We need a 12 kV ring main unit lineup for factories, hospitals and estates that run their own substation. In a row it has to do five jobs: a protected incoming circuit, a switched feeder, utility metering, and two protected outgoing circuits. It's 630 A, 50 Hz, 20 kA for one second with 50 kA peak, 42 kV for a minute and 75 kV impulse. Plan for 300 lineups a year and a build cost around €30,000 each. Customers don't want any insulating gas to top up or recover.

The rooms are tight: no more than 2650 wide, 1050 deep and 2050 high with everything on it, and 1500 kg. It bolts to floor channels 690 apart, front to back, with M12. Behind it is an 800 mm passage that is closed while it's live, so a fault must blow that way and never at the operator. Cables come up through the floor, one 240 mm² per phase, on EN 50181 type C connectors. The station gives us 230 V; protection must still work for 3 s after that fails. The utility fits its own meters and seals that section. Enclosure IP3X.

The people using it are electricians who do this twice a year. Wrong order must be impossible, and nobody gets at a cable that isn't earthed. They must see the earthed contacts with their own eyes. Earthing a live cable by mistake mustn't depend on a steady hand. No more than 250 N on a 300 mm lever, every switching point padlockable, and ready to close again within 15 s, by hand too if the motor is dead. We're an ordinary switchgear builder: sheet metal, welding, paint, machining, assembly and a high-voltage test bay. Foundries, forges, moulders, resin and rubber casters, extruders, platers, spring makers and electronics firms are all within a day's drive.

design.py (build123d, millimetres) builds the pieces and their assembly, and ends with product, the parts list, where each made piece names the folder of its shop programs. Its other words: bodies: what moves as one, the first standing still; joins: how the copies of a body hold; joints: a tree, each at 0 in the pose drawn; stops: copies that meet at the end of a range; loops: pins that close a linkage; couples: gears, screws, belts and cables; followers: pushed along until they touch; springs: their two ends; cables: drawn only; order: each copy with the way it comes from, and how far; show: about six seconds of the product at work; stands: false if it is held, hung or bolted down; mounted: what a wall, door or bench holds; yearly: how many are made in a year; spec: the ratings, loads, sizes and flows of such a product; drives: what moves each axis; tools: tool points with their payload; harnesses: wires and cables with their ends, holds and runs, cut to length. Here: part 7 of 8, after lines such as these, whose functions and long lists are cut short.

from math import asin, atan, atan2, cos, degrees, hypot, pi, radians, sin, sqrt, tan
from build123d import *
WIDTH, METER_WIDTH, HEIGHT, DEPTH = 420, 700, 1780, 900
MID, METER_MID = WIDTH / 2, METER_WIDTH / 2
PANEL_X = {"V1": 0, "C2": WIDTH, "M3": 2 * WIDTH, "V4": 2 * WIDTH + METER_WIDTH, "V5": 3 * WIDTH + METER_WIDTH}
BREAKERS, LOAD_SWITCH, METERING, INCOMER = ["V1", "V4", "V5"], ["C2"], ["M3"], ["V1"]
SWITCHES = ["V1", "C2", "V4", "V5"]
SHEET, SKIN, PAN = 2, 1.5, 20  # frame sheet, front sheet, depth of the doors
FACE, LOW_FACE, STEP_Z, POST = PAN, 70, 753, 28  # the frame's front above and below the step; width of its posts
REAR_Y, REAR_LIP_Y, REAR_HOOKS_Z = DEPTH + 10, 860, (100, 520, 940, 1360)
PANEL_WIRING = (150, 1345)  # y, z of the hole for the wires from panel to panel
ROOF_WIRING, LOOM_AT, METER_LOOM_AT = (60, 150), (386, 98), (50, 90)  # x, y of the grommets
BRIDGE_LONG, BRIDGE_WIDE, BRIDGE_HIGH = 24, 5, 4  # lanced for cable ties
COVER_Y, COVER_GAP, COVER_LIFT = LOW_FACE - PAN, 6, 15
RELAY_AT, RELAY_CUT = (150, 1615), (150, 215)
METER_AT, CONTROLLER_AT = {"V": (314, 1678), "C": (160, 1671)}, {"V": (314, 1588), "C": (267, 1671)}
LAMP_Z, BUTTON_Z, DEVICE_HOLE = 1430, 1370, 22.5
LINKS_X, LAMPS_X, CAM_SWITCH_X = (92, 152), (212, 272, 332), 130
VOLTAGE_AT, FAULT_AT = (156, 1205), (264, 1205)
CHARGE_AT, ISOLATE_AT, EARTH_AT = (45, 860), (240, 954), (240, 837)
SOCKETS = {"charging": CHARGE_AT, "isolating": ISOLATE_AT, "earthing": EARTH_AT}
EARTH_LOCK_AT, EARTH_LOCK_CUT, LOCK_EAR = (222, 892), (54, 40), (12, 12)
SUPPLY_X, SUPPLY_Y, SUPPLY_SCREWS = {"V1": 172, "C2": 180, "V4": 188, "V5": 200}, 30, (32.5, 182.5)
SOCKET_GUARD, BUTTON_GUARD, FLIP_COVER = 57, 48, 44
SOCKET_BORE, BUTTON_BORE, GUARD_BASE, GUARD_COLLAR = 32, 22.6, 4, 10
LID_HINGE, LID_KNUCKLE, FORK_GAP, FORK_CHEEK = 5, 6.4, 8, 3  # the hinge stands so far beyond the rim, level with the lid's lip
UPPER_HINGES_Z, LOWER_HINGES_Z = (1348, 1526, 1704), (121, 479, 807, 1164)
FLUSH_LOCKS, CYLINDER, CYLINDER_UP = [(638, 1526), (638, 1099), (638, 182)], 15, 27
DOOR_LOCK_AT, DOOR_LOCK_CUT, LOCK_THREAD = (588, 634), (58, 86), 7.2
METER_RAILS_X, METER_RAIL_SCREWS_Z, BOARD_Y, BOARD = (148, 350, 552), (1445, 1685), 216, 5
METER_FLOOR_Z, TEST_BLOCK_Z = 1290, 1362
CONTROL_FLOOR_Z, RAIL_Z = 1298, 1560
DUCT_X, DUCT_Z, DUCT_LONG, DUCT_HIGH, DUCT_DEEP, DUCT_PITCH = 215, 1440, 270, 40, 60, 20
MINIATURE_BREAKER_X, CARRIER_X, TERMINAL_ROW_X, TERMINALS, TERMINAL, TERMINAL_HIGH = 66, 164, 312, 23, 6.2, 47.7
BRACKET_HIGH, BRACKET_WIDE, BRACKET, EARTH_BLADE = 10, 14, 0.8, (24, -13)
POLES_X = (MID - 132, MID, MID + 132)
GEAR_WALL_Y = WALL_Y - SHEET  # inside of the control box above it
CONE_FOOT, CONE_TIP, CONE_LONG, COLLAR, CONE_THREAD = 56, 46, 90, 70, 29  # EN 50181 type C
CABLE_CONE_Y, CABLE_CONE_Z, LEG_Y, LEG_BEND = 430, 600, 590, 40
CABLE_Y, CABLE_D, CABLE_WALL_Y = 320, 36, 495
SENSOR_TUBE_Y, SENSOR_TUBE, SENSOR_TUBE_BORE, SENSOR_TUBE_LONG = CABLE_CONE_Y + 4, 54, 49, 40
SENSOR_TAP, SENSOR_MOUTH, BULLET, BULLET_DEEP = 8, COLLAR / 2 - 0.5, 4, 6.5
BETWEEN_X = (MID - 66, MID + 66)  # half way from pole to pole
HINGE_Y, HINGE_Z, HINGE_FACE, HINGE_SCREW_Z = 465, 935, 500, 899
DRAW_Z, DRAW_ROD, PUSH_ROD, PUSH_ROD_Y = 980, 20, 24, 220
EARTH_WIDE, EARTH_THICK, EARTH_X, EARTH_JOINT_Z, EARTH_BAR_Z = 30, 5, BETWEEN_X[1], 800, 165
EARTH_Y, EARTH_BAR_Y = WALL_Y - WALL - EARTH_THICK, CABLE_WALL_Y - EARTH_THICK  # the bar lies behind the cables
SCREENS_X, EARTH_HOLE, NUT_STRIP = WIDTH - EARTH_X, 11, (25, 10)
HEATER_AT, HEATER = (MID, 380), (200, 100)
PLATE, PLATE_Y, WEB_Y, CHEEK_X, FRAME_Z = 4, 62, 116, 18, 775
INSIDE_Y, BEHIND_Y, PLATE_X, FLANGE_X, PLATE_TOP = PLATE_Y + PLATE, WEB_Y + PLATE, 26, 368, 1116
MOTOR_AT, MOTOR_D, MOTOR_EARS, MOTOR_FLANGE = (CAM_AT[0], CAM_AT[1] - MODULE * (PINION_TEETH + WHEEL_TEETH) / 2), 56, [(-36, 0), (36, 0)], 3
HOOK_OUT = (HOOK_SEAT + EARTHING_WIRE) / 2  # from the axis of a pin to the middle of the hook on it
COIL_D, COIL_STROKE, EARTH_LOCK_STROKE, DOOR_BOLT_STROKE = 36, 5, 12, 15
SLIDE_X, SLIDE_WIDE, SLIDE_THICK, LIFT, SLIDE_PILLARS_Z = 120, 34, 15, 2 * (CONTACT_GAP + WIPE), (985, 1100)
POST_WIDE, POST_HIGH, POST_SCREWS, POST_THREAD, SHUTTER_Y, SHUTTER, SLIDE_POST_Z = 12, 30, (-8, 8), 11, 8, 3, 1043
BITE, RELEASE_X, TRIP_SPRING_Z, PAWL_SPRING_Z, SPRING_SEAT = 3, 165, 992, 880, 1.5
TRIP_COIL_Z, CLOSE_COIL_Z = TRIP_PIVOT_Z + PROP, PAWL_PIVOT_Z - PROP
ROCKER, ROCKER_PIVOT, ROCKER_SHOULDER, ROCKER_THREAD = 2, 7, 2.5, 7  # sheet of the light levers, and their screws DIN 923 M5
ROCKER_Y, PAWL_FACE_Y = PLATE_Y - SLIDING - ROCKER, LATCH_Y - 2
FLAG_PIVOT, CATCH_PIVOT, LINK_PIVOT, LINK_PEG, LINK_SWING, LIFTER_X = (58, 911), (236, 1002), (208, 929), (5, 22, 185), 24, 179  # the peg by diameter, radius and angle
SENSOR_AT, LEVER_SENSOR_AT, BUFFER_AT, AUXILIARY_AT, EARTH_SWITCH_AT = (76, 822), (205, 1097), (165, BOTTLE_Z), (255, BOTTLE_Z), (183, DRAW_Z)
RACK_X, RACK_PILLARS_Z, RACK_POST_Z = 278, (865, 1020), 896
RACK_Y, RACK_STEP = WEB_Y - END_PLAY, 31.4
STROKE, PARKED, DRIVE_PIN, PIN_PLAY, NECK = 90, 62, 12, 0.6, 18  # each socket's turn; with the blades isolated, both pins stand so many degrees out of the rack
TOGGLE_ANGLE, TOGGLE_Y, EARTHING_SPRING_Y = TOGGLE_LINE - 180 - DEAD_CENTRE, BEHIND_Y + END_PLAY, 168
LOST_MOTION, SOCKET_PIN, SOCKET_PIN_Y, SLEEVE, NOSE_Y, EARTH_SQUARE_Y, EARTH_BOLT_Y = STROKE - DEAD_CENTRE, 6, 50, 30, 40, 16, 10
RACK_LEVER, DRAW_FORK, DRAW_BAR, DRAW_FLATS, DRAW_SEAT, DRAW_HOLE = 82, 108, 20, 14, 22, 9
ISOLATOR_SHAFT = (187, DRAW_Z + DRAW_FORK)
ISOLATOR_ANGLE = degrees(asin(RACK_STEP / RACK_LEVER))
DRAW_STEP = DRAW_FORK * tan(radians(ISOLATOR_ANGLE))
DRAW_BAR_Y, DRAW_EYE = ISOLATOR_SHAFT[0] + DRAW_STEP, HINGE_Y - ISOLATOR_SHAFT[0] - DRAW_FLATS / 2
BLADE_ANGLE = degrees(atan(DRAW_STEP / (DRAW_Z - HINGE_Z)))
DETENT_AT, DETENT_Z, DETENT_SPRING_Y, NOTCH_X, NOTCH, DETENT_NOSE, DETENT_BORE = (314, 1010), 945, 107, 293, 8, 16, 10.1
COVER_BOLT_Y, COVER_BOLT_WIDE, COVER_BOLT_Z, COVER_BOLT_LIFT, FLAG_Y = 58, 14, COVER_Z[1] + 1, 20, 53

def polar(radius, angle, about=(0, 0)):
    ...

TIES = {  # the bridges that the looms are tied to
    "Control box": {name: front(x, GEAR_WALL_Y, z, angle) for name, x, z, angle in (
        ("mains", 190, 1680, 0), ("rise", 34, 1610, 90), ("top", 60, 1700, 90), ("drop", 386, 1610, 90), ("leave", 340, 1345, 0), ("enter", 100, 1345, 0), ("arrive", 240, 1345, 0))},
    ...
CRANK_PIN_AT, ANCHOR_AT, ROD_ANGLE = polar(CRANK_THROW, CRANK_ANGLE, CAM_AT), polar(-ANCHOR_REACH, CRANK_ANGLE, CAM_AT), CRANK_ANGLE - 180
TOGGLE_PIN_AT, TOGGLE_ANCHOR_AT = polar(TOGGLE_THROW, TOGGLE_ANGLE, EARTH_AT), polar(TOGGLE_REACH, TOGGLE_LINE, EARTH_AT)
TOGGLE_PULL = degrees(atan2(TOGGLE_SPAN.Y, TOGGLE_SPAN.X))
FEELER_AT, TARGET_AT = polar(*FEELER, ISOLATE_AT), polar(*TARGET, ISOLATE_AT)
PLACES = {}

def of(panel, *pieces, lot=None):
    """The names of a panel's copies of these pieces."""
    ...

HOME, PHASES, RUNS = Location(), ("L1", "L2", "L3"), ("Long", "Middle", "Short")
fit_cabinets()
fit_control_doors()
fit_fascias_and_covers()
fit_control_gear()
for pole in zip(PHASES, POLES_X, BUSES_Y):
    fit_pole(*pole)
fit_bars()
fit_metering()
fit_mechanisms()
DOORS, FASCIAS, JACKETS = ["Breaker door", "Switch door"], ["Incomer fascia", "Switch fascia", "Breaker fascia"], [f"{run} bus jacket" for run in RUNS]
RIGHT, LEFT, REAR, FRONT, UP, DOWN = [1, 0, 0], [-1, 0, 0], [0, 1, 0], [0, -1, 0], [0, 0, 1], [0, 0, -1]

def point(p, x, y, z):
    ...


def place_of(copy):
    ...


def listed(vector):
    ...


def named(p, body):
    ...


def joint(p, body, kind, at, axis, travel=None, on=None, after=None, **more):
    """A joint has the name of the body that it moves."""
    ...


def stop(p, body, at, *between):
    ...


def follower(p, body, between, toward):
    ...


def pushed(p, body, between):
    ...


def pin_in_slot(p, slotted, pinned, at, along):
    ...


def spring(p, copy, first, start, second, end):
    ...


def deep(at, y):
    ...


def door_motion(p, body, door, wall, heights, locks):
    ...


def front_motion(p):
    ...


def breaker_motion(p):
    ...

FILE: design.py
def isolator_motion(p):
    """Two separate quarter turns of a loose lever, each between its own stops: service to isolated, then isolated to earthed.
    After the first 15 degrees of the second, with 110 of gap left, the toggle spring throws the blades onto earth at 4 m/s."""
    rack_y = RACK_Y - SLIDE_THICK / 2
    if p in INCOMER:
        joint(p, "earth lock", "slide", (EARTH_AT[0], EARTH_BOLT_Y, EARTH_LOCK_AT[1]), UP, [0, EARTH_LOCK_STROKE])
    joint(p, "isolator", "hinge", deep(ISOLATE_AT, WEB_Y), FRONT, [0, STROKE])
    joint(p, "lever catch", "hinge", deep(CATCH_PIVOT, ROCKER_Y + ROCKER / 2), REAR, [0, 8])
    follower(p, "lever catch", of(p, "Lever catch", "Isolating shaft"), -1)
    joint(p, "earthing shaft", "hinge", deep(EARTH_AT, WEB_Y), FRONT, [0, STROKE])
    spring(p, *of(p, "Earthing spring"), "earthing shaft", deep(TOGGLE_PIN_AT, EARTHING_SPRING_Y), None, deep(polar(2 * HOOK_OUT, TOGGLE_PULL, TOGGLE_ANCHOR_AT), EARTHING_SPRING_Y))
    joint(p, "earthing socket", "hinge", deep(EARTH_AT, SOCKET_PIN_Y), REAR, [0, LOST_MOTION], on="earthing shaft", holds_by="hand")
    joint(p, "rack", "slide", (RACK_X, rack_y, RACK_PILLARS_Z[0]), UP, [0, 2 * RACK_STEP], holds_by=of(p, "Detent lever", "Rack"))
    for body, piece in (("isolator", "Isolating shaft"), ("earthing shaft", "Earthing shaft")):
        pushed(p, body, of(p, piece, "Rack"))
    joint(p, "cover bolt", "slide", deep(EARTH_AT, COVER_BOLT_Y + SHUTTER / 2), UP, [0, COVER_BOLT_LIFT + 1])
    follower(p, "cover bolt", of(p, "Cover bolt", "Rack post"), -1)
    stop(p, "cover bolt", 0, *of(p, "Cover bolt", "Earthing shaft"))
    for end in (0, 1):
        stop(p, "isolator", end * STROKE, *of(p, "Isolating shaft", "Front plate"))
        stop(p, "earthing shaft", end * STROKE, *of(p, "Earthing shaft", "Front plate"))
        stop(p, "earthing socket", end * LOST_MOTION, *of(p, "Earthing socket", "Socket pin"))
        stop(p, "rack", end * 2 * RACK_STEP, *of(p, "Rack"), of(p, "Pillar", lot="rack")[0])
    joint(p, "detent", "hinge", deep(DETENT_AT, rack_y), FRONT, [0, 8])
    follower(p, "detent", of(p, "Detent lever", "Rack"), -1)
    spring(p, *of(p, "Detent spring"), "detent", (DETENT_AT[0] + 8, DETENT_SPRING_Y, DETENT_Z), None, (FLANGE_X + SPRING_SEAT, DETENT_SPRING_Y, DETENT_Z))
    joint(p, "isolator shaft", "hinge", (MID, *ISOLATOR_SHAFT), LEFT)
    pin_in_slot(p, "rack", "isolator shaft", (RACK_X, *polar(-RACK_LEVER, ISOLATOR_ANGLE, ISOLATOR_SHAFT)), REAR)
    joint(p, "draw bar", "slide", (MID, DRAW_BAR_Y, DRAW_Z), FRONT, [0, 2 * DRAW_STEP])
    pin_in_slot(p, "isolator shaft", "draw bar", (RACK_X, DRAW_BAR_Y, DRAW_Z), [0, *polar(1, 90 + ISOLATOR_ANGLE)])
    for at in (0, 2 * DRAW_STEP):
        stop(p, "draw bar", at, *of(p, "Draw bar", "Mechanism frame"))
    for phase, x in zip(PHASES, POLES_X):
        joint(p, f"blades {phase}", "hinge", (x, HINGE_Y, HINGE_Z), RIGHT)
        pin_in_slot(p, f"blades {phase}", "draw bar", (x, HINGE_Y + DRAW_STEP, DRAW_Z), [0, *polar(1, 90 - BLADE_ANGLE)])
    joint(p, "earth switch", "slide", deep(EARTH_SWITCH_AT, WEB_Y), REAR, [-4, 0])
    follower(p, "earth switch", [of(p, "Position switch plunger")[1], *of(p, "Draw bar")], 1)


def metering_motion(p):
    door_motion(p, "upper door", ["Meter door"], "Metering right wall", UPPER_HINGES_Z, {"lock 1": 90})
    door_motion(p, "lower door", ["Transformer door"], "Metering right wall", LOWER_HINGES_Z, {"lock 2": 90, "lock 3": 90, "door bolt": DOOR_BOLT_STROKE})
    for k, (at, door) in enumerate(zip(FLUSH_LOCKS, ("upper door", "lower door", "lower door"))):
        joint(p, f"lock {k + 1}", "hinge", deep(at, 10), REAR, [0, 90], on=door, holds_by=[of(p, piece)[k] for piece in ("Flush lock cam", "Flush lock housing")])
    joint(p, "door bolt", "slide", deep(DOOR_LOCK_AT, FACE + SHEET + 5), LEFT, [0, DOOR_BOLT_STROKE], on="lower door")


for panel in SWITCHES:
    breaker_motion(panel)
    isolator_motion(panel)
    front_motion(panel)
for panel in METERING:
    metering_motion(panel)

BODIES = {"frame": []}
for entries in PLACES.values():
    for entry in entries:
        if entry["body"]:
            BODIES.setdefault(named(entry["panel"], entry["body"]), []).append(entry["name"])


# ---------------------------------------------------------------- order of assembly

def put(names, way=None, travel=60, **more):
    """One step, or none if the panel has no such copies."""
    return [{"put": names, **({"from": way, "travel": travel} if way else {}), **more}] if names else []


def group(name, steps_aside, *way, **more):
    return [{"group": name, "steps": sum(steps_aside, [])}] + put([f"@{name}"], *way, **more)


def pole_order(p, phase):
    def the(*pieces):
        return of(p, *pieces, lot=phase)

    link_screw, hinge_screw = the("Contact screw")
    return [
        put(the(f"Riser {phase}")), put(the("Bus stem"), UP), put(the("Interrupter bottle", "Interrupter stem"), path=[[0, -15, 0], [0, 0, -100]]),
        put(the("Cable conductor", "Service contact", "Insert bar"), FRONT, 100), put(the("Sensing tube"), FRONT, 200), put(the(f"Pole {phase}"), REAR, 600),
        put(the("Flexible link"), FRONT, 380), put([link_screw], FRONT, 400), put(the("Link washer"), FRONT, 330),
        group(f"{p} push rod {phase}", [put(the("Push rod")), put(the("Rod nut"), REAR)], FRONT, 330),
        group(f"{p} isolator {phase}", [
            put(the("Draw rod")), put(the("Blade pin"), RIGHT), put(the("Tapped blade"), RIGHT), put(the("Hinge block"), LEFT), put(the("Blade"), LEFT),
            put(the("Blade screw", "Pivot screw"), LEFT)], FRONT, 420),
        put([hinge_screw], FRONT, 300)]


def switch_unit_order(p):
    def the(*pieces, lot=None):
        return of(p, *pieces, lot=lot)

    bushes, outer, along = the("Bush 25", lot="cheek"), the("Pole bolt", lot="outer"), list(deep(polar(1, ROD_ANGLE), 0))
    return [
        put(the("Pole wall")), group(f"{p} pole cover", [put(the("Pole cover")), put(the("Pole gasket"), REAR), put(the("Earth contact"), REAR)], REAR),
        *[group(f"{p} pole {phase}", pole_order(p, phase), REAR, 120) for phase in PHASES], put(the("Pole bolt", lot="inner"), FRONT),
        put(the("Earth comb"), FRONT, 80), put(the("Comb bolt"), FRONT), put(the("Spring stem"), FRONT), put(the("Contact spring", "Opening spring"), FRONT, 160),
        group(f"{p} drive frame", [
            put(the("Mechanism frame")), put(the("Nut plate"), REAR, 180), put(the("Switch crank", "Switch arm", "Isolator crank", "Isolator fork"), REAR, 220), put(the("Cross shaft"), RIGHT, 400),
            put(bushes[::2], LEFT), put(bushes[1::2], RIGHT), put(the("Buffer"), REAR, 180), put(the("Push bar", "Draw bar"), RIGHT, 400),
            put(the("Position switch case", "Position switch plunger"), FRONT), put(the("Service sensor"), REAR, 180)], FRONT, 170),
        put(outer[::2], path=[[0, -35, 0], [0, 0, -130]]), put(outer[1::2], path=[[0, -35, 0], [0, 0, 50]]), put(the("Stem nut"), FRONT, 80), put(the("Rod screw"), FRONT, 200),
        put(the("Motor case", "Motor shaft"), FRONT, 200), put(the("Motor screw"), FRONT),
        group(f"{p} cam set", [put(the("Cam shaft")), put(the("Closing cam"), FRONT, 70), put(the("Shaft key"), UP),
                               group(f"{p} wheel set", [put(the("Charging wheel")), put(the("Slip ring"), REAR), put(the("Freewheel"), REAR)], REAR), put(the("Backstop"), REAR)], FRONT, 80),
        put(the("Pinion", lot="motor"), FRONT, 100), group(f"{p} hand pinion set", [put(the("Pinion", lot="hand pinion")), put(the("Roller clutch"), REAR)], FRONT, 100),
        put(the("Charging shaft"), FRONT, 100), put(the("Anchor pin"), FRONT, 180),
        group(f"{p} rack set", [put(the("Rack")), put(the("Rack post"), FRONT)], FRONT, 120), put(the("Pillar"), FRONT, 120),
        put(the("Isolating shaft", "Earthing shaft"), FRONT, 150), put(the("Toggle crank"), path=[[0, 30, 0], [0, 0, -130]]),
        put(the("Detent lever"), FRONT, 120), put(the("Shoulder screw"), FRONT, 130),
        group(f"{p} slide set", [put(the("Closing slide")), put(the("Slide post"), FRONT), put(the("Cam roller"), REAR)], FRONT, 100),
        group(f"{p} plate set", [put(the("Front plate")), put(the("Latch clevis"), FRONT), put(the("Ball bearing"), REAR, 70),
                                 put(the("Solenoid case", "Solenoid plunger", "Charge sensor", "Lever sensor"), REAR, 80)], FRONT, 120),
        put(the("Bolt M8x70", lot="pillar"), FRONT, 130), put(the("Detent spring"), DOWN, 200), put(the("Latch roller"), path=[[21, 0, 0], [0, -60, 0]]),
        put(the("Roller nut"), path=[[-12, 0, 0], [0, -60, 0]]), put(the("Lever catch"), FRONT, 70),
        put(the("Trip spring", "Pawl spring"), FRONT, 120), put(the("Trip latch", "Closing pawl"), FRONT), put(the("Latch pin"), path=[[-62, 0, 0], [0, -60, 0]]),
        put(the("Charge flag", "Close link"), FRONT, 70), put(the("Lever screw"), FRONT, 80),
        put(the("Spring crank"), FRONT), put(the("Set screw", lot="crank"), path=[[19, 0, 0], [0, -60, 0]]),
        group(f"{p} spring set", [put(the("Spring rod")), put(the("Closing spring"), along, 260), put(the("Spring trunnion"), along)], FRONT, 130),
        put(the("Circlip"), path=[[0, 15, 0], [0, 0, 35], [28, 0, 0], [0, -150, 0]]),
        put(the("Earthing spring"), path=[[0, 35, 0], [100, 0, -58], [0, 0, -400]]),
        group(f"{p} box set", [put(the("Lintel")), group(f"{p} leaf set", [put(the("Interlock leaf")), put(the("Interlock block"), RIGHT)], REAR), put(the("Cable box"), UP),
                               put(the("Nut strip"), REAR), put(the("Grommet")[2:], UP), put(the("Heater"), FRONT, 500)], FRONT, 540),
        put(the("Earth bar"), FRONT, 500), put(the("Earth dropper"), DOWN, 750), put(the("Earth bolt", lot="comb"), path=[[0, -32, 0], [30, 0, 0], [0, 0, 120], [0, -45, 0], [0, 0, 100], [0, 45, 0], [0, 0, 300]]),
        put(the("Earth nut", lot="comb"), REAR, 600), put(the("Earth bolt", lot="dropper"), path=[[0, -40, 0], [250, 0, 0]]), put(the("Earth bolt", lot="screens"), FRONT, 520),
        put(the("Feeder transformer"), path=[[0, -160, 0], [420, 0, 0]]), put(the("Bolt M8x20", lot="feeder"), REAR, 400)]


def hinge_order(p, door):
    return put(of(p, "Loom bracket", lot=door), REAR) + put(of(p, "Hinge base", "Hinge leaf", lot=door), LEFT) + put(of(p, "Hinge screw", lot=door), REAR)


def guard_order(p):
    """A lid's pins slide into the fork only when it is turned right back, which the fascia then prevents."""
    order = []
    for name, (x, z) in SOCKETS.items():
        guard, lid = (of(p, piece, lot=f"{name} lid") for piece in ("Socket guard", "Socket lid"))
        back = {"at": point(p, x + SOCKET_GUARD / 2 + LID_HINGE, -GUARD_BASE, z), "axis": UP, "angle": 180}
        order += group(f"{p} {name} guard", [put(guard), put(lid, turn=back, path=[[20, 0, 0]])], FRONT) if lid else put(guard, FRONT)
    return order


def switch_panel_order(p):
    def the(*pieces, lot=None):
        return of(p, *pieces, lot=lot)

    return [
        put(the("Left wall")), put(the("Floor pan"), RIGHT), group(f"{p} rail set", [put(the("Control box")), put(the("DIN rail"), FRONT, 300)], RIGHT),
        group(f"{p} switch unit", switch_unit_order(p), RIGHT, WIDTH + 60), put(the("Rivet", "Long rivet", lot="left"), LEFT),
        put(the("Right wall"), RIGHT), put(the("Rivet", "Long rivet", lot="right"), RIGHT),
        put(the("Rear cleat"), FRONT, 360), put(the("Grommet")[1:2], UP, 500), put(the("Wire duct"), FRONT, 300)]


def switch_control_order(p):
    def the(*pieces, lot=None):
        return of(p, *pieces, lot=lot)

    return [
        put(the("Board carrier", "Miniature breaker", "Terminal row"), FRONT, 300), put(the("Control board"), FRONT, 300),
        group(f"{p} door set", [
            put(the(*DOORS)), hinge_order(p, "door"),
            put(the("Header plate", "Relay", "Relay screen", "Ammeter", "Ammeter screen", "Humidity controller", "Trip link", "Red lamp", "Green lamp", "Yellow lamp",
                    "Push button body", "Green cap", "Red cap", "Flip cover", "Cam switch body", "Cam switch knob", "Selector body", "Selector knob", "Lock housing"), FRONT, 160),
            put(the("Device nut"), REAR, 80)], FRONT, 160),
        put(the("Hinge screw", lot="door post"), path=[[0, 20, 0], [25, 0, 0], [0, 0, 450]]), put(the("Lock cam"), path=[[0, 60, 0], [-15, 0, 0], [0, 0, 300]])]

def switch_front_order(p):
    def the(*pieces, lot=None):
        return of(p, *pieces, lot=lot)

    return [
        group(f"{p} cover set", [put(the("Cable cover")), put(the("Hook strip"), REAR), put(the("Grille pane"), REAR), put(the("Cover handle", "Warning plate"), FRONT),
                                 put(the("Tapping screw", lot="handle"), REAR)], path=[[0, 0, COVER_LIFT], [0, -120, 0]]),
        put(the("Cover bolt"), turn={"at": point(p, MID, COVER_BOLT_Y - 10, STEP_Z), "axis": RIGHT, "angle": 16.5}, path=[[0, -21, 72], [0, -80, 0]]),
        put(the("Earthing socket"), FRONT), put(the("Socket pin"), path=[list(deep(polar(35, -LOST_MOTION / 2), 0)), [0, -60, 0]]),
        put(the("Position flag"), FRONT), put(the("Crank blind"), path=[[0, -25, 0], [0, 0, 16], [0, -60, 0]]), put(the("Shutter"), FRONT), put(the("Screw M5x12", lot="post"), FRONT, 100),
        group(f"{p} fascia set", [
            put(the(*FASCIAS)), guard_order(p),
            put(the("Voltage indicator", "Fault indicator", "Port bezel", "Button guard", "Button lid", "Trip button", "Close button", "Earth lock case"), FRONT),
            put(the("Socket nut", "Button nut", "Screw M4x8"), REAR),
            put(the("Earth lock bolt"), path=[[0, 0, -25], [0, 60, 0]]), put(the("Port pane"), REAR)], FRONT, 80),
        put(the("Bolt M6x12"), FRONT)]


def metering_order(p):
    def the(*pieces, lot=None):
        return of(p, *pieces, lot=lot)

    return [
        put(the("Metering left wall")),
        group(f"{p} floor set", [put(the("Metering floor")), put(the("Floor beam"), DOWN), put(the("Metering earth bar"), UP), put(the("Flange bolt", lot="earth"), FRONT),
                                 put(the("Flange nut", lot="earth"), REAR)], RIGHT),
        put(the("Transformer deck", "Meter box"), RIGHT), put(the("Metering right wall"), RIGHT),
        put(the("Voltage transformer", "Post insulator"), path=[[0, 0, 120], [0, -DEPTH, 0]]),
        *[put(the("Bolt M8x20", lot="floor")[k::2], path=[[0, 0, 22], [way * 25, 0, 0], [0, 0, 260], [0, -DEPTH, 0]]) for k, way in enumerate((-1, 1))],
        put(the("Current transformer"), path=[[0, 0, 20], [0, -DEPTH, 0]]),
        *[put(the("Bolt M8x20", lot="deck")[k::2], path=[[0, 0, 22], [way * 100, 0, 0], [0, -DEPTH, 0]]) for k, way in enumerate((-1, 1))],
        put(the("Grommet"), UP, 500), put(the("Meter board"), turn={"at": point(p, 8, BOARD_Y + BOARD, TEST_BLOCK_Z), "axis": DOWN, "angle": 25}, path=[[32, 0, 0], [0, -260, 0]]),
        put(the("Meter rail", "Test block"), FRONT, 260), put(the("Tapping screw", lot="board"), FRONT, 260)]


def metering_front_order(p):
    def the(*pieces, lot=None):
        return of(p, *pieces, lot=lot)

    return [
        group(f"{p} upper door set", [put(the("Meter door")), hinge_order(p, "upper door"), put(the("Meter pane"), REAR),
                                      put(the("Metering header plate", "Voltage indicator") + the("Flush lock housing", lot="upper door"), FRONT),
                                      put(the("Flush lock nut", lot="upper door"), REAR)], FRONT),
        group(f"{p} lower door set", [put(the("Transformer door")), hinge_order(p, "lower door"), put(the("Grille pane"), REAR),
                                      put(the("Door lock case") + the("Flush lock housing", lot="lower door"), FRONT),
                                      put(the("Screw M4x8", lot="lock") + the("Flush lock nut", lot="lower door"), REAR)], FRONT, 80),
        put(the("Seal screw"), FRONT),
        put(the("Door lock bolt"), path=[[-130, 0, 0], [0, 900, 0]]),
        put(the("Hinge screw", lot="upper door post"), path=[[0, 20, 0], [40, 0, 0], [0, 0, 460]]), put(the("Flush lock cam", lot="upper door"), path=[[0, 60, 0], [-40, 0, 0], [0, 0, 300]]),
        put(the("Hinge screw", lot="lower door post"), path=[[0, 20, 0], [40, 0, 10], [0, DEPTH, 0]]), put(the("Flush lock cam", lot="lower door"), path=[[0, 30, 0], [-40, 0, 25], [0, DEPTH, 0]])]


def metering_bar_order(p):
    def the(*pieces, lot=None):
        return of(p, *pieces, lot=lot)

    return [
        put(the("Metering bar", "Through link"), path=[[0, 60, 0], [0, 0, 800]]), put(the("Voltage tap"), path=[[0, 60, 0], [0, 0, 1550]]),
        put(the("Palm plate"), path=[[0, 0, -15], [0, 70, 0], [0, 0, 450]]), put(the("Terminal bolt", "Palm bolt"), UP, 800),
        put(the("Fuse clip"), UP), put(the("Bolt M8x20", lot="clip"), UP), put(the("Fuse"), UP)]


def lineup_order():
    def every(*pieces, lot=None):
        return [name for p in PANEL_X for name in of(p, *pieces, lot=lot)]

    order = [group(f"{p} panel", metering_order(p) if p in METERING else switch_panel_order(p), **({"path": [[50, 0, 0], [0, -DEPTH - 50, 0]]} if PANEL_X[p] else {})) for p in PANEL_X]
    for p in SWITCHES:
        order += switch_control_order(p)
    order.append(put(every("Wall grommet"), path=[[40, 0, 0], [0, 0, 470]]))
    for p, way in zip(SWITCHES[::3], (-1, 1)):
        for run in RUNS:
            order.append(group(f"{p} {run.lower()} bus", [put(of(p, f"{run} busbar")), put(of(p, f"{run} bus jacket"), UP, 120)], path=[[0, 0, 100], [way * 1100, 0, 0]]))
    order.append(put(every("Bus plug"), UP, 420))
    for p in METERING:
        order += [put([plate], path=[[way * 240, 0, 0], [0, 0, 500]]) for plate, way in zip(of(p, "Wall plate"), (1, -1))]
    for lot, out in (("upper coupling", [0, 0, 350]), ("lower coupling", [0, -180, 0])):
        order += [put(every("Flange bolt", lot=lot), path=[[-60, 0, 0], out]), put(every("Flange nut", lot=lot), path=[[60, 0, 0], out])]
    for p in METERING:
        order += metering_bar_order(p)
    order += [put([bolt], path=[[0, -40, 0], [way * 25, 0, 0], [0, -520, 0]]) for bolt, way in zip(every("Earth bolt", lot="lap"), (1, 1, -1, -1))]
    order += [put([nut], path=[[0, 20, 0], [way * 30, 0, 0], [0, 420, 0]]) for nut, way in zip(every("Earth nut", lot="lap"), (1, -1))]
    order += [put(every("Terminated cable"), path=[[0, -100, 0], [0, 0, 55], [0, -380, 0]]), put(every("Front cleat"), FRONT, 360), put(every("Cleat screw"), FRONT, 390)]
    for p in METERING:
        order += metering_front_order(p)
    for p in SWITCHES:
        order += switch_front_order(p)
        order.append(group(f"{p} roof set", [put(of(p, "Roof")), put(of(p, "Grommet")[:1], UP), put(of(p, "Power supply"), UP), put(of(p, "Supply screw"), DOWN)], UP))
    order.append(group("metering roof set", [put(every("Metering roof")), put(every("Roof handle"), UP), put(every("Screw M4x8", lot="handle"), DOWN)], UP))
    unhooked = [[0, 0, COVER_LIFT], [0, 80, 0]]
    order += [put(every("Rear cover"), path=unhooked), group("metering cover set", [put(every("Metering rear cover")), put(every("Flap guard"), FRONT)], path=unhooked),
              put(every("Roof bolt", "Seal bolt"), UP)]
    for sheet, way in (("Left end sheet", LEFT), ("Right end sheet", RIGHT)):
        order += [put(every(sheet), way), put(every("Tapping screw", "Rivet", lot=sheet), way)]
    return sum(order, [])


# ---------------------------------------------------------------- wiring

HEADERS = {  # the control board's headers, and the net on each pin
    "J1": ["+24V", "0V"],
    "J2": ["+CTL", "+AUX", "0V", "0V", "CLOSE_CMD", "TRIP", "MOTOR_RUN", "MOTOR", "CHARGED", "CLOSED", "OPEN", "EARTHED"],
    "J3": ["TRIP", "0V", "MOTOR", "0V", "+MOT", "CLOSE_READY", "0V", "+AUX", "CLOSED", "OPEN", "EARTHED", "SENSOR", "0V", "+AUX"],
    "J4": ["+AUX", "0V", "CLOSED", "0V", "FAULT", "0V"],
    "J5": ["+AUX", "0V", "CLOSED", "OPEN", "FAULT", "EARTHED"],
}

# The terminal row: 1 to 6 supply and state for remote control, 7 to 9 mains in, bridged to 10 to 12 mains on, 13 earth,
# 14 and 15 heater, 16 to 19 shorting terminals for the transformer, 20 earth, bridged to its star point,
# 21 to 23 for the remote contacts: 21 is live with the door's switch at remote, 22 closes, 23 trips.

LENGTHS = {  # the free length up to each hold or end
    "bus": {"enter": 340, "arrive": 145, "leave": 210, "row": 220},
    "C2 bus": {"enter": 330, "aux": 245, "left": 320, "middle": 230, "right": 230, "block": 115},
    "door": {"upper": 160, "lower": 90, "amps": 170, "meter": 145, "turn": 165, "relay": 175, "humidity": 150, "c3": 150, "c2": 65, "yellow": 95, "charge": 100,
             "c1": 65, "green": 95, "off": 105, "c0": 65, "red": 95, "on": 105, "close link": 70, "trip link": 120, "cam": 120, "inlet": 124, "duct": 210, "J2": 132,
             "remote": 156, "wall": 130, "post": 115, "hinge": 280, "crown": 100, "door": 150},
    "C2 door": {"upper": 180, "lower": 145, "c2": 85, "humidity": 170},
    "metering": {"block": 200, "box": 190, "aux": 315, "top": 170, "upper post": 125, "upper hinge": 255, "upper run": 225, "voltage": 160, "upper door": 255,
                 "high": 285, "lower post": 145, "lower hinge": 265, "lower run": 200, "lower end": 310, "lower door": 170, "lock": 120, "deck": 355,
                 "beam left": 183, "beam right": 310, "plate": 356, "IL1": 196, "IL3": 180, "low": 320, "floor left": 295, "left L1": 270, "L1": 100, "left L2": 170,
                 "L2": 100, "left L3": 170, "L3": 100, "floor right": 292, "right L1": 200, "UL1": 95, "right L2": 170, "UL2": 95, "right L3": 170,
                 "UL3": 95, "lug": 170},
    "inlet": {"rear": 111, "middle": 242, "front": 282, "high": 345, "low": 223, "enter": 140, "arrive": 142, "row": 220},
    "remote": {"row": 55},
    "screens": {"twist": 50, "L1": 300, "L2": 300, "L3": 360},  # so that a connector comes off its cone
    "supply": {"mains": 160, "top": 155, "line": 170, "roof": 260, "J1": 125, "rise": 100, "supply": 160, "load": 175},
    "C2 supply": {"supply": 170},
    "V4 supply": {"supply": 175},
    "V5 supply": {"supply": 190},
    "unit": {"top": 200, "middle": 215, "across": 125, "auxiliary": 165, "over": 105, "fault": 140, "coil": 155, "voltage": 140, "trip": 90, "low": 220,
             "ceiling": 230, "shelf": 150, "centre": 130, "front": 140, "lock": 140, "riser": 130, "rear": 135, "far": 112, "close": 75,
             "sensor": 90, "motor": 125, "earthed": 105, "corner": 230, "side": 320, "transformer": 175, "under L2": 140, "heater": 110, "L3": 105,
             "under L1": 140, "L2": 105, "L1": 105, "row": 95, "duct": 165, "J4": 122, "outlet": 90, "head": 105, "drop": 245},
    "C2 unit": {"web": 105, "sensor": 125, "lever": 90},
}
MAINS = (("L", "1.5 mm2 yellow"), ("N", "1.5 mm2 light blue"), ("PE", "1.5 mm2 green-yellow"))
PHASE_COLOURS, EARTH_WIRE = ("yellow", "green", "red"), "2.5 mm2 green-yellow"
STANDING_AMPS = {"+AUX": 0.5, "+CTL": 2.2}
SIGNAL, SIGNAL_RETURN, FEED, FEED_RETURN, POWER, POWER_RETURN = (f"{size} mm2 {colour}" for size in (0.5, 0.75, 1) for colour in ("brown", "blue"))


def duct_slot(k, y, *heights):
    """Points in line with one of the duct's slots, counted from its middle."""
    return [(DUCT_X + k * DUCT_PITCH, y, DUCT_Z + height) for height in heights]


class Loom:
    """A harness of one panel; its places are in that panel's frame. Trunks are sleeved in braid against chafing."""

    def __init__(self, p, kind, after=None):
        self.p, self.lengths = p, {**LENGTHS.get(kind, {}), **LENGTHS.get(f"{p} {kind}", {})}
        self.harness = {"name": f"{p} {kind}", **({"after": after[-1]} if after else {}), "ends": {}, "holds": {}, "runs": [], "wires": []}

    def end(self, name, copy, by, at, out, row=None, **more):
        self.harness["ends"][name] = {"on": copy, "by": by, "at": point(self.p, *at), "out": out, **({"row": row} if row else {}), **more}

    def header(self, ref, way, **more):
        self.harness["ends"][ref] = {"board": of(self.p, "Control board")[0], "ref": ref, "out": FRONT, "exit": way, "keyed": "coding keys", **more}

    def terminals(self, name, first, last, way, panel=None, **more):
        """Ferrules in the upper or lower mouths of a terminal row."""
        x = PANEL_X[panel or self.p] - PANEL_X[self.p] + TERMINAL_ROW_X + (first + last - 1 - TERMINALS) / 2 * TERMINAL
        self.end(name, *of(panel or self.p, "Terminal row"), "ferrule", (x, GEAR_WALL_Y - 27, RAIL_Z + way[2] * TERMINAL_HIGH / 2), way, RIGHT, pitch=TERMINAL, **more)

    def tie(self, name, piece, across, panel=None, **more):
        """A cable tie through the bridge of that name, round a bundle so thick."""
        copy = of(panel or self.p, piece)[0]
        place = place_of(copy) * TIES[piece][name] * Pos(0, 0, BRIDGE_HIGH + across / 2)
        self.harness["holds"][name] = {"tie": copy, "at": listed(place.position), "along": listed(place.x_axis.direction), **more}

    def bracket(self, name, door, across):
        """A tie on a door's loom bracket, and an end named after the door on its earth blade."""
        copy = of(self.p, "Loom bracket", lot=door)[0]
        waist, blade = (place_of(copy) * Pos(*at) for at in ((0, 0, BRACKET_HIGH + across / 2), (EARTH_BLADE[0] - 8, EARTH_BLADE[1], BRACKET_HIGH - BRACKET / 2)))
        self.harness["holds"][name] = {"tie": copy, "at": listed(waist.position), "along": listed(waist.x_axis.direction)}
        self.harness["ends"][door] = {"on": copy, "by": "spade 6.3", "at": listed(blade.position), "out": listed(blade.x_axis.direction), "row": listed(blade.y_axis.direction)}

    def mount(self, name, piece, at, along, panel=None, **more):
        """A self-adhesive tie mount."""
        self.harness["holds"][name] = {"by": "glue", "on": of(panel or self.p, piece)[0], "at": point(panel or self.p, *at), "along": along, **more}

    def fork(self, name, at, along):
        self.harness["holds"][name] = {"at": point(self.p, *at), "along": along}

    def run(self, start, *way, cover="braid", duct=False, **more):
        via, led = [start], []
        for item in way:
            if isinstance(item, str):
                via, led = via + [self.lengths.get(item, 0), *led, item], []
            else:
                led.append(point(self.p, *item))
        self.harness["runs"].append({"via": via, **({"in": of(self.p, "Wire duct")[0]} if duct else {"cover": cover} if cover else {}), **more})

    def tails(self, start, *ends):
        for end in ends:
            self.run(start, *(end if isinstance(end, tuple) else [end]), cover=None)

    def wire(self, net, size, *pins, amps=None):
        """From pin to pin, as a daisy chain; two wires in one terminal share a twin ferrule."""
        amps = amps or STANDING_AMPS.get(net)
        self.harness["wires"] += [[net, a, b, size, *([amps] if amps else [])] for a, b in zip(pins, pins[1:])]


def inlet_loom(p):
    """The station's mains, along the roof and down the left wall to the terminal row."""
    loom, (hole_x, hole_y), across = Loom(p, "inlet"), ROOF_WIRING, 7.1
    on_roof, on_wall = HEIGHT + across / 2, SHEET + across / 2
    loom.harness["ends"]["station"] = {"by": "open", "at": point(p, hole_x, REAR_Y, on_roof + SHEET), "out": FRONT}
    loom.terminals("row", 7, 9, DOWN)
    for name, y in (("rear", 800), ("middle", 560), ("front", 280)):
        loom.mount(name, "Roof", (hole_x, y, on_roof), FRONT)
    for name, z in (("high", 1640), ("low", 1420)):
        loom.mount(name, "Left wall", (on_wall, GEAR_WALL_Y - 22, z), DOWN)
    for name in ("enter", "arrive"):
        loom.tie(name, "Control box", across)
    loom.run("station", "rear", "middle", "front", (hole_x, hole_y + 40, HEIGHT + 28), (hole_x - 6, hole_y + 4, HEIGHT - 5), (25, hole_y + 40, HEIGHT - 70), "high", "low",
             "enter", "arrive", *duct_slot(4, GEAR_WALL_Y - 10, -20, 20), "row", cover=None)
    cores = [[net, str(k), str(k), colour, amps] for k, (net, colour, amps) in enumerate((("L", "brown", 10), ("N", "light blue", 10), ("PE", "green-yellow", 0)), 1)]
    loom.harness["cables"] = [{"kind": "3x1.5 cable", "d": across, "from": "station", "to": "row", "cores": cores}]
    return loom.harness


def supply_loom(p):
    """Mains by the miniature breaker up to the roof supply, and 24 V back down to the board."""
    loom, x, (hole_x, hole_y), mouth_y = Loom(p, "supply"), SUPPLY_X[p], ROOF_WIRING, GEAR_WALL_Y - 32
    loom.terminals("row", 7, 9, UP)
    loom.header("J1", UP)
    for name, way in (("line", UP), ("load", DOWN)):
        loom.end(name, *of(p, "Miniature breaker"), "ferrule", (MINIATURE_BREAKER_X, mouth_y, RAIL_Z + 42.5 * way[2]), way, RIGHT, pitch=17.8)
    loom.end("supply", *of(p, "Power supply"), "ferrule", (x, SUPPLY_Y + 4, HEIGHT + 25), FRONT, RIGHT, pitch=10)
    for name, across in (("mains", 6.5), ("rise", 7), ("top", 10)):
        loom.tie(name, "Control box", across)
    loom.mount("roof", "Roof", (hole_x + 10, 70, HEIGHT + 5), REAR)
    loom.run("row", "mains", "top")
    loom.run("top", (hole_x, hole_y + 40, HEIGHT - 45), (hole_x, hole_y, HEIGHT - 5), (hole_x, hole_y - 25, HEIGHT + 24), "roof", (x - 50, 4, HEIGHT + 16), "supply", cover="clear sleeve")
    loom.run("top", "rise", (40, mouth_y + 8, RAIL_Z - 72), "load", cover="clear sleeve")
    loom.tails("mains", "line")
    loom.tails("top", "J1")
    for k, (net, size) in enumerate(MAINS[:2]):
        loom.wire(net, size, f"row.{k + 1}", f"line.{k + 1}", amps=2.5)
        loom.wire(f"{net}_FUSED", size, f"load.{k + 1}", f"supply.{k + 1}", amps=2.5)
    loom.wire(*MAINS[2], "row.3", "supply.3")
    loom.wire("0V", "2.5 mm2 black", "supply.4", "J1.2", amps=6)
    loom.wire("+24V", "2.5 mm2 white", "supply.5", "J1.1", amps=6)
    return loom.harness


def remote_loom(p):
    """The panel's state, from the board to the customer's terminals."""
    loom = Loom(p, "remote", of(p, "Control board"))
    loom.header("J5", UP)
    loom.terminals("row", 1, 6, UP)
    loom.tails("J5", "row")
    for k, net in enumerate(HEADERS["J5"]):
        loom.wire(net, FEED_RETURN if net == "0V" else FEED, f"J5.{k + 1}", f"row.{k + 1}")
    return loom.harness


def bus_loom(p, onward):
    """Mains to the next switch panel. Where it crosses the meter box it leaves 24 V there."""
    loom, (y, z), there, lane = Loom(p, "bus", of(onward, "Wall grommet")), PANEL_WIRING, PANEL_X[onward] - PANEL_X[p], GEAR_WALL_Y - 10
    loom.terminals("on", 10, 12, DOWN)
    loom.terminals("row", 7, 9, DOWN, onward)
    loom.tie("leave", "Control box", 7)
    for name in ("enter", "arrive"):
        loom.tie(name, "Control box", 6.5, onward)
    loom.run("on", *duct_slot(5, lane, 20, -20), "leave", cover=None)
    if there > WIDTH:
        for name, x in (("left", 130), ("middle", METER_MID), ("right", METER_WIDTH - 130)):
            loom.mount(name, "Meter box", (x, 195, METER_FLOOR_Z + 4), RIGHT, *METERING)
        loom.end("block", *of(*METERING, "Test block"), "ferrule", (WIDTH + METER_MID + 60.5, BOARD_Y - 35, TEST_BLOCK_Z - 18), FRONT, RIGHT, pitch=11)
        loom.terminals("aux", 1, 2, DOWN)
        loom.run("leave", *duct_slot(2, lane, -20, 20), "aux", cover=None)
        loom.run("leave", (WIDTH, y, z), "left", "middle", "right", (there, y, z), "enter", "arrive")
        loom.tails("middle", ((WIDTH + METER_MID + 55, 160, TEST_BLOCK_Z - 45), "block"))
        loom.wire("+AUX", FEED, "aux.1", "block.1", amps=0.3)
        loom.wire("0V", FEED_RETURN, "aux.2", "block.2", amps=0.3)
    else:
        loom.run("leave", (WIDTH, y, z), "enter", "arrive")
    loom.run("arrive", *[(there + x, y, z) for x, y, z in duct_slot(4, lane, -20, 20)], "row", cover=None)
    for k, (net, size) in enumerate(MAINS):
        loom.wire(net, size, f"on.{k + 1}", f"row.{k + 1}", amps=None if net == "PE" else 2.5 * len(SWITCHES[SWITCHES.index(onward):]))
    return loom.harness


def door_loom(p):
    """From board and terminals through the duct, up beside the hinge, and round the door to its instruments, lamps and keys."""
    kind, door, across = ("V", "Breaker door", 15) if p in BREAKERS else ("C", "Switch door", 14)
    loom, lane, between = Loom(p, "door", of(p, "Lock cam")), GEAR_WALL_Y - 27, (LAMP_Z + BUTTON_Z) / 2
    meter_x, meter_z = METER_AT[kind]
    loom.terminals("row", 13, 19, DOWN)
    loom.terminals("remote", 21, 23, DOWN)
    loom.header("J2", DOWN)
    loom.end("meter", *of(p, "Ammeter"), "ferrule", (meter_x, 45, meter_z + 15), REAR, RIGHT, pitch=6)
    loom.end("humidity", *of(p, "Humidity controller"), "ferrule", deep(CONTROLLER_AT[kind], 75), REAR, RIGHT, pitch=6)
    loom.end("cam", *of(p, "Cam switch body"), "ferrule", (CAM_SWITCH_X, 60, BUTTON_Z), REAR, RIGHT, pitch=6)
    lamps = list(zip(("red", "green", "yellow"), of(p, "Red lamp", "Green lamp", "Yellow lamp"), LAMPS_X))
    for name, copy, x in lamps:
        loom.end(name, copy, "ferrule", (x, 42, LAMP_Z), REAR, RIGHT, pitch=8)
    for name, copy, x in zip(("on", "off", "charge"), of(p, "Push button body", "Selector body"), LAMPS_X):
        loom.end(name, copy, "ferrule", (x, 50, BUTTON_Z), REAR, RIGHT, pitch=8)
    loom.fork("inlet", *duct_slot(4, lane, -8), LEFT)
    loom.fork("duct", *duct_slot(-6.5, lane, -8), LEFT)
    loom.tie("wall", "Left wall", across)
    loom.tie("post", "Left wall", across + 1)
    loom.bracket("hinge", "door", across + 1)
    for name, x in (("c3", LAMPS_X[2] + 28), ("c2", LAMPS_X[1] + 28), ("c1", LAMPS_X[0] + 28), ("c0", LINKS_X[1] + 28))[3 - len(lamps):]:
        loom.mount(name, door, (x, 7, between), LEFT)
    loom.run("row", *duct_slot(6, lane, 30, 12), "inlet", dressed=True)
    loom.run("inlet", *duct_slot(6.5, lane, -4), (DUCT_X + DUCT_LONG / 2 + 22, lane, DUCT_Z + 25), "remote", cover=None, dressed=True)
    loom.run("inlet", "duct", duct=True)
    loom.run("duct", *duct_slot(-4, lane - 12, 12, 30), "J2", cover=None, dressed=True)
    loom.run("duct", "wall", "post")
    loom.run("post", (48, 75, 1590), "hinge", cover="grey spiral")
    loom.mount("crown", door, (120, 11, 1742), RIGHT)
    loom.run("hinge", "crown")
    if p in BREAKERS:
        strip_x, relay = RELAY_AT[0] + 55, of(p, "Relay")[0]
        loom.end("amps", relay, "ferrule", (strip_x, 138, RELAY_AT[1] + 40), RIGHT, DOWN, pitch=6)
        loom.end("relay", relay, "ferrule", (strip_x, 138, RELAY_AT[1] - 55), RIGHT, DOWN, pitch=5)
        for name, copy, x in zip(("trip link", "close link"), of(p, "Trip link"), LINKS_X):
            loom.end(name, copy, "ferrule", (x, 25, LAMP_Z), REAR, DOWN, pitch=14)
        loom.mount("upper", door, (252, 11, 1695), DOWN)
        loom.mount("lower", door, (252, 9, 1610), DOWN)
        loom.mount("turn", door, (320, 8, 1485), RIGHT)
        loom.run("crown", "upper", "lower", "turn", (388, 9, 1440), "c3", "c2")
        loom.tails("upper", ((248, 70, 1660), "amps"), ((272, 70, 1672), "meter"))
        loom.tails("lower", ((248, 70, 1570), "relay"), ((275, 85, 1580), "humidity"))
        loom.tails("c0", "close link", ((LINKS_X[0] + 15, 45, between + 15), "trip link"))
    else:
        loom.mount("upper", door, (290, 8, 1735), RIGHT)
        loom.mount("lower", door, (340, 7, 1620), DOWN)
        loom.mount("turn", door, (340, 7, 1460), DOWN)
        loom.run("crown", "upper", "lower", "turn", "c2")
        loom.tails("crown", ((meter_x, 70, 1730), "meter"))
        loom.tails("upper", ((260, 90, 1715), "humidity"))
    loom.tails("crown", ((70, 8, 1762), "door"))
    loom.run("c2", "c1", "c0")
    for k, ((lamp, _, x), key) in enumerate(zip(lamps, ("on", "off", "charge"))):
        loom.tails(f"c{k + 1}", ((x, 55, between + 8), lamp), ((x, 62, between - 8), key))
    loom.tails("c0", ((CAM_SWITCH_X + 15, 70, between - 8), "cam"))

    loom.wire("PE", EARTH_WIRE, "row.1", "door.1")
    loom.wire("+AUX", FEED, "J2.2", "humidity.1", amps=2.2)
    loom.wire("0V", FEED_RETURN, "J2.3", "humidity.2", amps=2.2)
    loom.wire("HEAT", FEED, "humidity.3", "row.2", amps=2.1)
    loom.wire("0V", FEED_RETURN, "humidity.4", "row.3", amps=2.1)
    loom.wire("0V", SIGNAL_RETURN, "J2.4", *[f"{lamp}.2" for lamp, _, _ in lamps[::-1]])
    loom.wire("OPEN", SIGNAL, "J2.11", "green.1")
    loom.wire("LOCAL", POWER, "cam.2", "on.1", "off.1")
    loom.wire("CLOSE_CMD", POWER, "on.2", "J2.5")
    loom.wire("TRIP", POWER, "off.2", "J2.6")
    for k, (net, start) in enumerate((("REMOTE", "cam.3"), ("CLOSE_CMD", "J2.5"), ("TRIP", "J2.6"))):
        loom.wire(net, POWER, start, f"remote.{k + 1}")
    loom.wire("I_N", "2.5 mm2 black", "meter.4", "row.7")
    loom.wire("+AUX", SIGNAL, "J2.2", "meter.5")
    for net, size, start, pin, end in (("0V", SIGNAL_RETURN, "J2.3", 2, "meter.6"), ("+CTL", POWER, "J2.1", 1, "cam.1"), ("CLOSED", SIGNAL, "J2.10", 7, "red.1")):
        loom.wire(net, size, start, *[f"relay.{pin}"] * (p in BREAKERS), end)
    for k, (phase, colour) in enumerate(zip(PHASES, PHASE_COLOURS)):
        loom.wire(f"I_{phase}", f"2.5 mm2 {colour}", f"row.{k + 4}", f"amps.{2 * k + 1}" if p in BREAKERS else f"meter.{k + 1}", amps=5)
        if p in BREAKERS:
            loom.wire(f"I_{phase}_ON", f"2.5 mm2 {colour}", f"amps.{2 * k + 2}", f"meter.{k + 1}", amps=5)
    if p in BREAKERS:
        loom.wire("+CTL", POWER, "cam.1", "relay.3")
        loom.wire("REMOTE", POWER, "cam.3", "relay.4")
        loom.wire("RELAY_CLOSE", POWER, "relay.5", "close link.1")
        loom.wire("CLOSE_CMD", POWER, "close link.2", "on.2")
        loom.wire("RELAY_TRIP", POWER, "relay.6", "trip link.1")
        loom.wire("TRIP", POWER, "trip link.2", "off.2")
        loom.wire("MOTOR_RUN", POWER, "J2.7", "charge.1", amps=2.2)
        loom.wire("MOTOR", POWER, "charge.2", "J2.8", amps=2.2)
        loom.wire("CHARGED", SIGNAL, "J2.9", "yellow.1")
        loom.wire("EARTHED", SIGNAL, "J2.12", "relay.8")
    return loom.harness


def unit_loom(p):
    """Down the right of the mechanism to its motor, coils and switches and to the fascia, and on into the cable box.
    It is laid on the bench, before the cabinet closes round the switch unit."""
    loom, later = Loom(p, "unit", of(p, "Bolt M8x20", lot="feeder")), {"after": of(p, "Control board")[0]}
    (x, y), shelf, lane, (auxiliary, earthed) = LOOM_AT, STEP_Z + SHEET, GEAR_WALL_Y - 46, of(p, "Position switch case")
    for ref in ("J3", "J4"):
        loom.header(ref, DOWN, fitted_in_place=True, **later)
    loom.terminals("row", 14, 20, UP, **later)
    loom.end("auxiliary", auxiliary, "ferrule", (AUXILIARY_AT[0] + 9, 100, AUXILIARY_AT[1]), RIGHT, DOWN, pitch=3.5)
    loom.end("earthed", earthed, "ferrule", (EARTH_SWITCH_AT[0], 102, EARTH_SWITCH_AT[1] - 15), DOWN, REAR, pitch=4)
    loom.end("trip", *of(p, "Solenoid case", lot="trip coil"), "lead", (RELEASE_X, 100, TRIP_COIL_Z + COIL_D / 2), UP, RIGHT, pitch=4)
    loom.end("motor", *of(p, "Motor case"), "lead", (MOTOR_AT[0] + 26, 255, MOTOR_AT[1]), RIGHT, REAR, pitch=4)
    for name, piece, at in (("voltage", "Voltage indicator", VOLTAGE_AT), ("fault", "Fault indicator", FAULT_AT)):
        loom.end(name, *of(p, piece), "pluggable 3.81 7", (at[0], 48, at[1] + 10), REAR, RIGHT, exit=UP, keyed="coding keys")
    loom.end("transformer", *of(p, "Feeder transformer"), "ferrule", (BETWEEN_X[1], CABLE_WALL_Y - 22, CABLE_CONE_Z + 70), UP, RIGHT, pitch=6)
    loom.end("heater", *of(p, "Heater"), "spade 4.8", (HEATER_AT[0] + HEATER[0] / 2 - 5, CABLE_WALL_Y - 6, HEATER_AT[1] + HEATER[1] / 2 - 15), RIGHT, UP, pitch=10)
    for phase, pole_x in zip(PHASES, POLES_X):
        loom.end(phase, *of(p, "Sensing tube", lot=phase), "bullet", (pole_x, SENSOR_TUBE_Y + SENSOR_TAP, CABLE_CONE_Z - COLLAR / 2), DOWN)
    loom.fork("duct", *duct_slot(2, lane, -8), RIGHT)
    loom.fork("outlet", *duct_slot(6.5, lane, -8), RIGHT)
    loom.tie("drop", "Control box", 11, **later)
    loom.tie("head", "Right wall", 15, **later)
    for name, z, across in (("top", 1268, 17), ("middle", 1060, 15), ("low", 850, 15)):
        loom.mount(name, "Mechanism frame", (x, WEB_Y - across / 2, z), DOWN)
    loom.mount("across", "Mechanism frame", (305, WEB_Y - 6, 1272), LEFT)
    loom.mount("over", "Mechanism frame", (205, WEB_Y - 4.5, 1272), LEFT)
    loom.mount("coil", "Mechanism frame", (RELEASE_X - 12, WEB_Y - 2.5, 1150), DOWN)
    loom.mount("shelf", "Cable box", (FLANGE_X - 12, INSIDE_Y + 7, shelf + 5), LEFT)
    loom.mount("centre", "Cable box", (232, y - 14, shelf + 4.5), LEFT)
    loom.mount("riser", "Mechanism frame", (195, WEB_Y - 3.5, 860), UP)
    loom.mount("rear", "Cable box", (180, 190, shelf + 2.5), REAR)
    for name, across in (("ceiling", 13), ("corner", 13), ("side", 6), ("under L2", 4), ("under L1", 3)):
        loom.tie(name, "Cable box", across)
    loom.run("J3", *duct_slot(-2, lane, 30, 12), *duct_slot(-1, lane, -8), "duct", *duct_slot(0, lane, 14, 30), "J4", cover=None, dressed=True)
    loom.run("duct", "outlet", duct=True)
    loom.run("outlet", "head")
    loom.run("head", "drop", (375, GEAR_WALL_Y - 18, RAIL_Z + 75), "row")
    loom.run("head", (x, y, CONTROL_FLOOR_Z + 30), (x, y, CONTROL_FLOOR_Z), "top", "middle", "low", (x, y, STEP_Z), (x, y + 40, STEP_Z - 45), "ceiling", "corner",
             (WIDTH - 10, CABLE_WALL_Y - 20, 660), (WIDTH - 10, CABLE_WALL_Y - 12, 520), "side", "under L2", "under L1")
    loom.run("top", (350, 95, 1235), "across", "over", (BUFFER_AT[0] - 22, WEB_Y - 6, BUFFER_AT[1]), "coil")
    loom.run("low", (x + 14, y - 14, shelf + 45), (x + 6, INSIDE_Y + 7, shelf + 9), "shelf", "centre", "riser")
    loom.tails("top", ((340, 100, 1205), "auxiliary"))
    loom.tails("across", "fault")
    loom.tails("over", "voltage")
    loom.tails("coil", "trip")
    loom.tails("riser", "earthed")
    loom.tails("centre", ("rear", "motor"))
    loom.tails("corner", "transformer")
    loom.tails("side", "heater")

    loom.wire("TRIP", POWER, "J3.1", "auxiliary.1")
    loom.wire("TRIP_COIL", POWER, "auxiliary.2", "trip.1")
    loom.wire("0V", POWER_RETURN, "trip.2", "J3.2")
    loom.wire("0V", POWER_RETURN, "motor.2", "J3.4", amps=2.2)
    loom.wire("NOT_EARTHED", POWER, "earthed.2", "auxiliary.3")
    loom.wire("+AUX", SIGNAL, "auxiliary.5", "J3.8", "auxiliary.7")
    loom.wire("CLOSED", SIGNAL, "auxiliary.6", "J3.9")
    loom.wire("OPEN", SIGNAL, "auxiliary.8", "J3.10")
    loom.wire("+AUX", SIGNAL, "J3.14", "earthed.3")
    loom.wire("EARTHED", SIGNAL, "earthed.4", "J3.11")
    loom.wire("+AUX", SIGNAL, "J4.1", "fault.1", "voltage.1")
    loom.wire("0V", SIGNAL_RETURN, "J4.2", "fault.2", "voltage.2")
    loom.wire("FAULT", SIGNAL, "fault.3", "J4.5")
    loom.wire("PE", MAINS[2][1], "voltage.4", "row.7")
    loom.wire("HEAT", FEED, "row.1", "heater.1", amps=2.1)
    loom.wire("0V", FEED_RETURN, "row.2", "heater.2", amps=2.1)
    for k, (phase, colour) in enumerate(zip(PHASES + ("N",), PHASE_COLOURS + ("black",))):
        loom.wire(f"I_{phase}", f"2.5 mm2 {colour}", f"transformer.{k + 1}", f"row.{k + 3}", amps=5 * (phase in PHASES))
        loom.wire(f"FAULT_{phase}", f"0.5 mm2 {colour}", f"transformer.{k + 5}", f"fault.{k + 4}")
    for k, (phase, colour, tie) in enumerate(zip(PHASES, PHASE_COLOURS, ("under L1", "under L2", "side"))):
        loom.tails(tie, phase)
        loom.wire(f"TAP_{phase}", f"0.5 mm2 {colour}", f"{phase}.1", f"voltage.{k + 5}")
    loom.wire("0V", SIGNAL_RETURN, "J3.13", "sensor.2")
    loom.wire("SENSOR", "0.5 mm2 black", "sensor.3", "J3.12")
    if p in LOAD_SWITCH:  # with the isolator in service and its lever out, the closing command runs the motor until the switch snaps over
        loom.end("sensor", *of(p, "Service sensor"), "lead", (TARGET_AT[0], BEHIND_Y + 6.5, TARGET_AT[1] - 6), DOWN, RIGHT, pitch=2.5)
        loom.end("lever", *of(p, "Lever sensor"), "lead", (LEVER_SENSOR_AT[0] - 6, INSIDE_Y + 18, LEVER_SENSOR_AT[1]), LEFT, REAR, pitch=2.5)
        loom.mount("web", "Mechanism frame", (MID - 5, BEHIND_Y + 2.5, 815), UP)
        loom.run("centre", (MID, BEHIND_Y, shelf + 8), "web", "sensor")
        loom.tails("coil", "lever")
        loom.wire("+AUX", SIGNAL, "J3.14", "lever.1")
        loom.wire("0V", SIGNAL_RETURN, "J3.7", "lever.2")
        loom.wire("LEVER_OUT", "0.5 mm2 black", "lever.3", "sensor.1")
        loom.wire("CLOSE_READY", POWER, "J3.6", "earthed.1", amps=2.2)
        loom.wire("CLOSE_MOTOR", POWER, "auxiliary.4", "motor.1", amps=2.2)
        return loom.harness

    loom.end("close", *of(p, "Solenoid case", lot="close coil"), "lead", (RELEASE_X + COIL_D / 2, 90, CLOSE_COIL_Z), RIGHT, REAR, pitch=4)
    loom.end("sensor", *of(p, "Charge sensor"), "lead", (SENSOR_AT[0], INSIDE_Y + 18, SENSOR_AT[1] - 6), DOWN, REAR, pitch=2.5)
    loom.mount("far", "Cable box", (125, 75, shelf + 2.5), LEFT)
    loom.run("centre", "far", "sensor")
    loom.tails("centre", "close")
    loom.wire("MOTOR", POWER, "J3.3", "motor.1", amps=2.2)
    loom.wire("CLOSE_READY", POWER, "J3.6", "earthed.1")
    loom.wire("CLOSE_COIL", POWER, "auxiliary.4", "close.1")
    loom.wire("0V", POWER_RETURN, "close.2", "J3.7")
    loom.wire("+MOT", SIGNAL, "J3.5", "sensor.1", amps=0.1)  # on the motor's fuse, so that the motor can't run without it
    if p in INCOMER:
        loom.end("lock", *of(p, "Earth lock case"), "JST XH 3", (EARTH_LOCK_AT[0] - 20, 26, EARTH_LOCK_AT[1] - 19.8), DOWN, RIGHT)
        loom.mount("front", "Cable box", (235, 40, shelf + 3), LEFT)
        loom.run("shelf", "front")
        loom.tails("front", "lock")
        loom.wire("DEAD", "AWG22 brown", "voltage.3", "lock.1", amps=0.2)
        loom.wire("0V", "AWG22 blue", "lock.3", "J4.6", amps=0.2)
    return loom.harness


def screen_loom(p):
    """The screens of the three cables, in one lug on a bolt of their own in the earth bar."""
    loom, y = Loom(p, "screens", of(p, "Cleat screw")), EARTH_BAR_Y
    loom.end("lug", *of(p, "Earth bolt", lot="screens"), "ring M10", (SCREENS_X, y, EARTH_BAR_Z), UP, FRONT, mm2=50)
    loom.fork("twist", (SCREENS_X, y - 12, EARTH_BAR_Z + 60), UP)
    loom.run("lug", "twist", cover="shrink")
    for phase, pole_x in zip(PHASES, POLES_X):
        loom.end(phase, *of(p, "Terminated cable", lot=phase), "lead", (pole_x, CABLE_Y + 24, 380), REAR)
        loom.tails("twist", phase)
        loom.wire("PE", "16 mm2 green-yellow", f"{phase}.1", "lug.1")
    return loom.harness
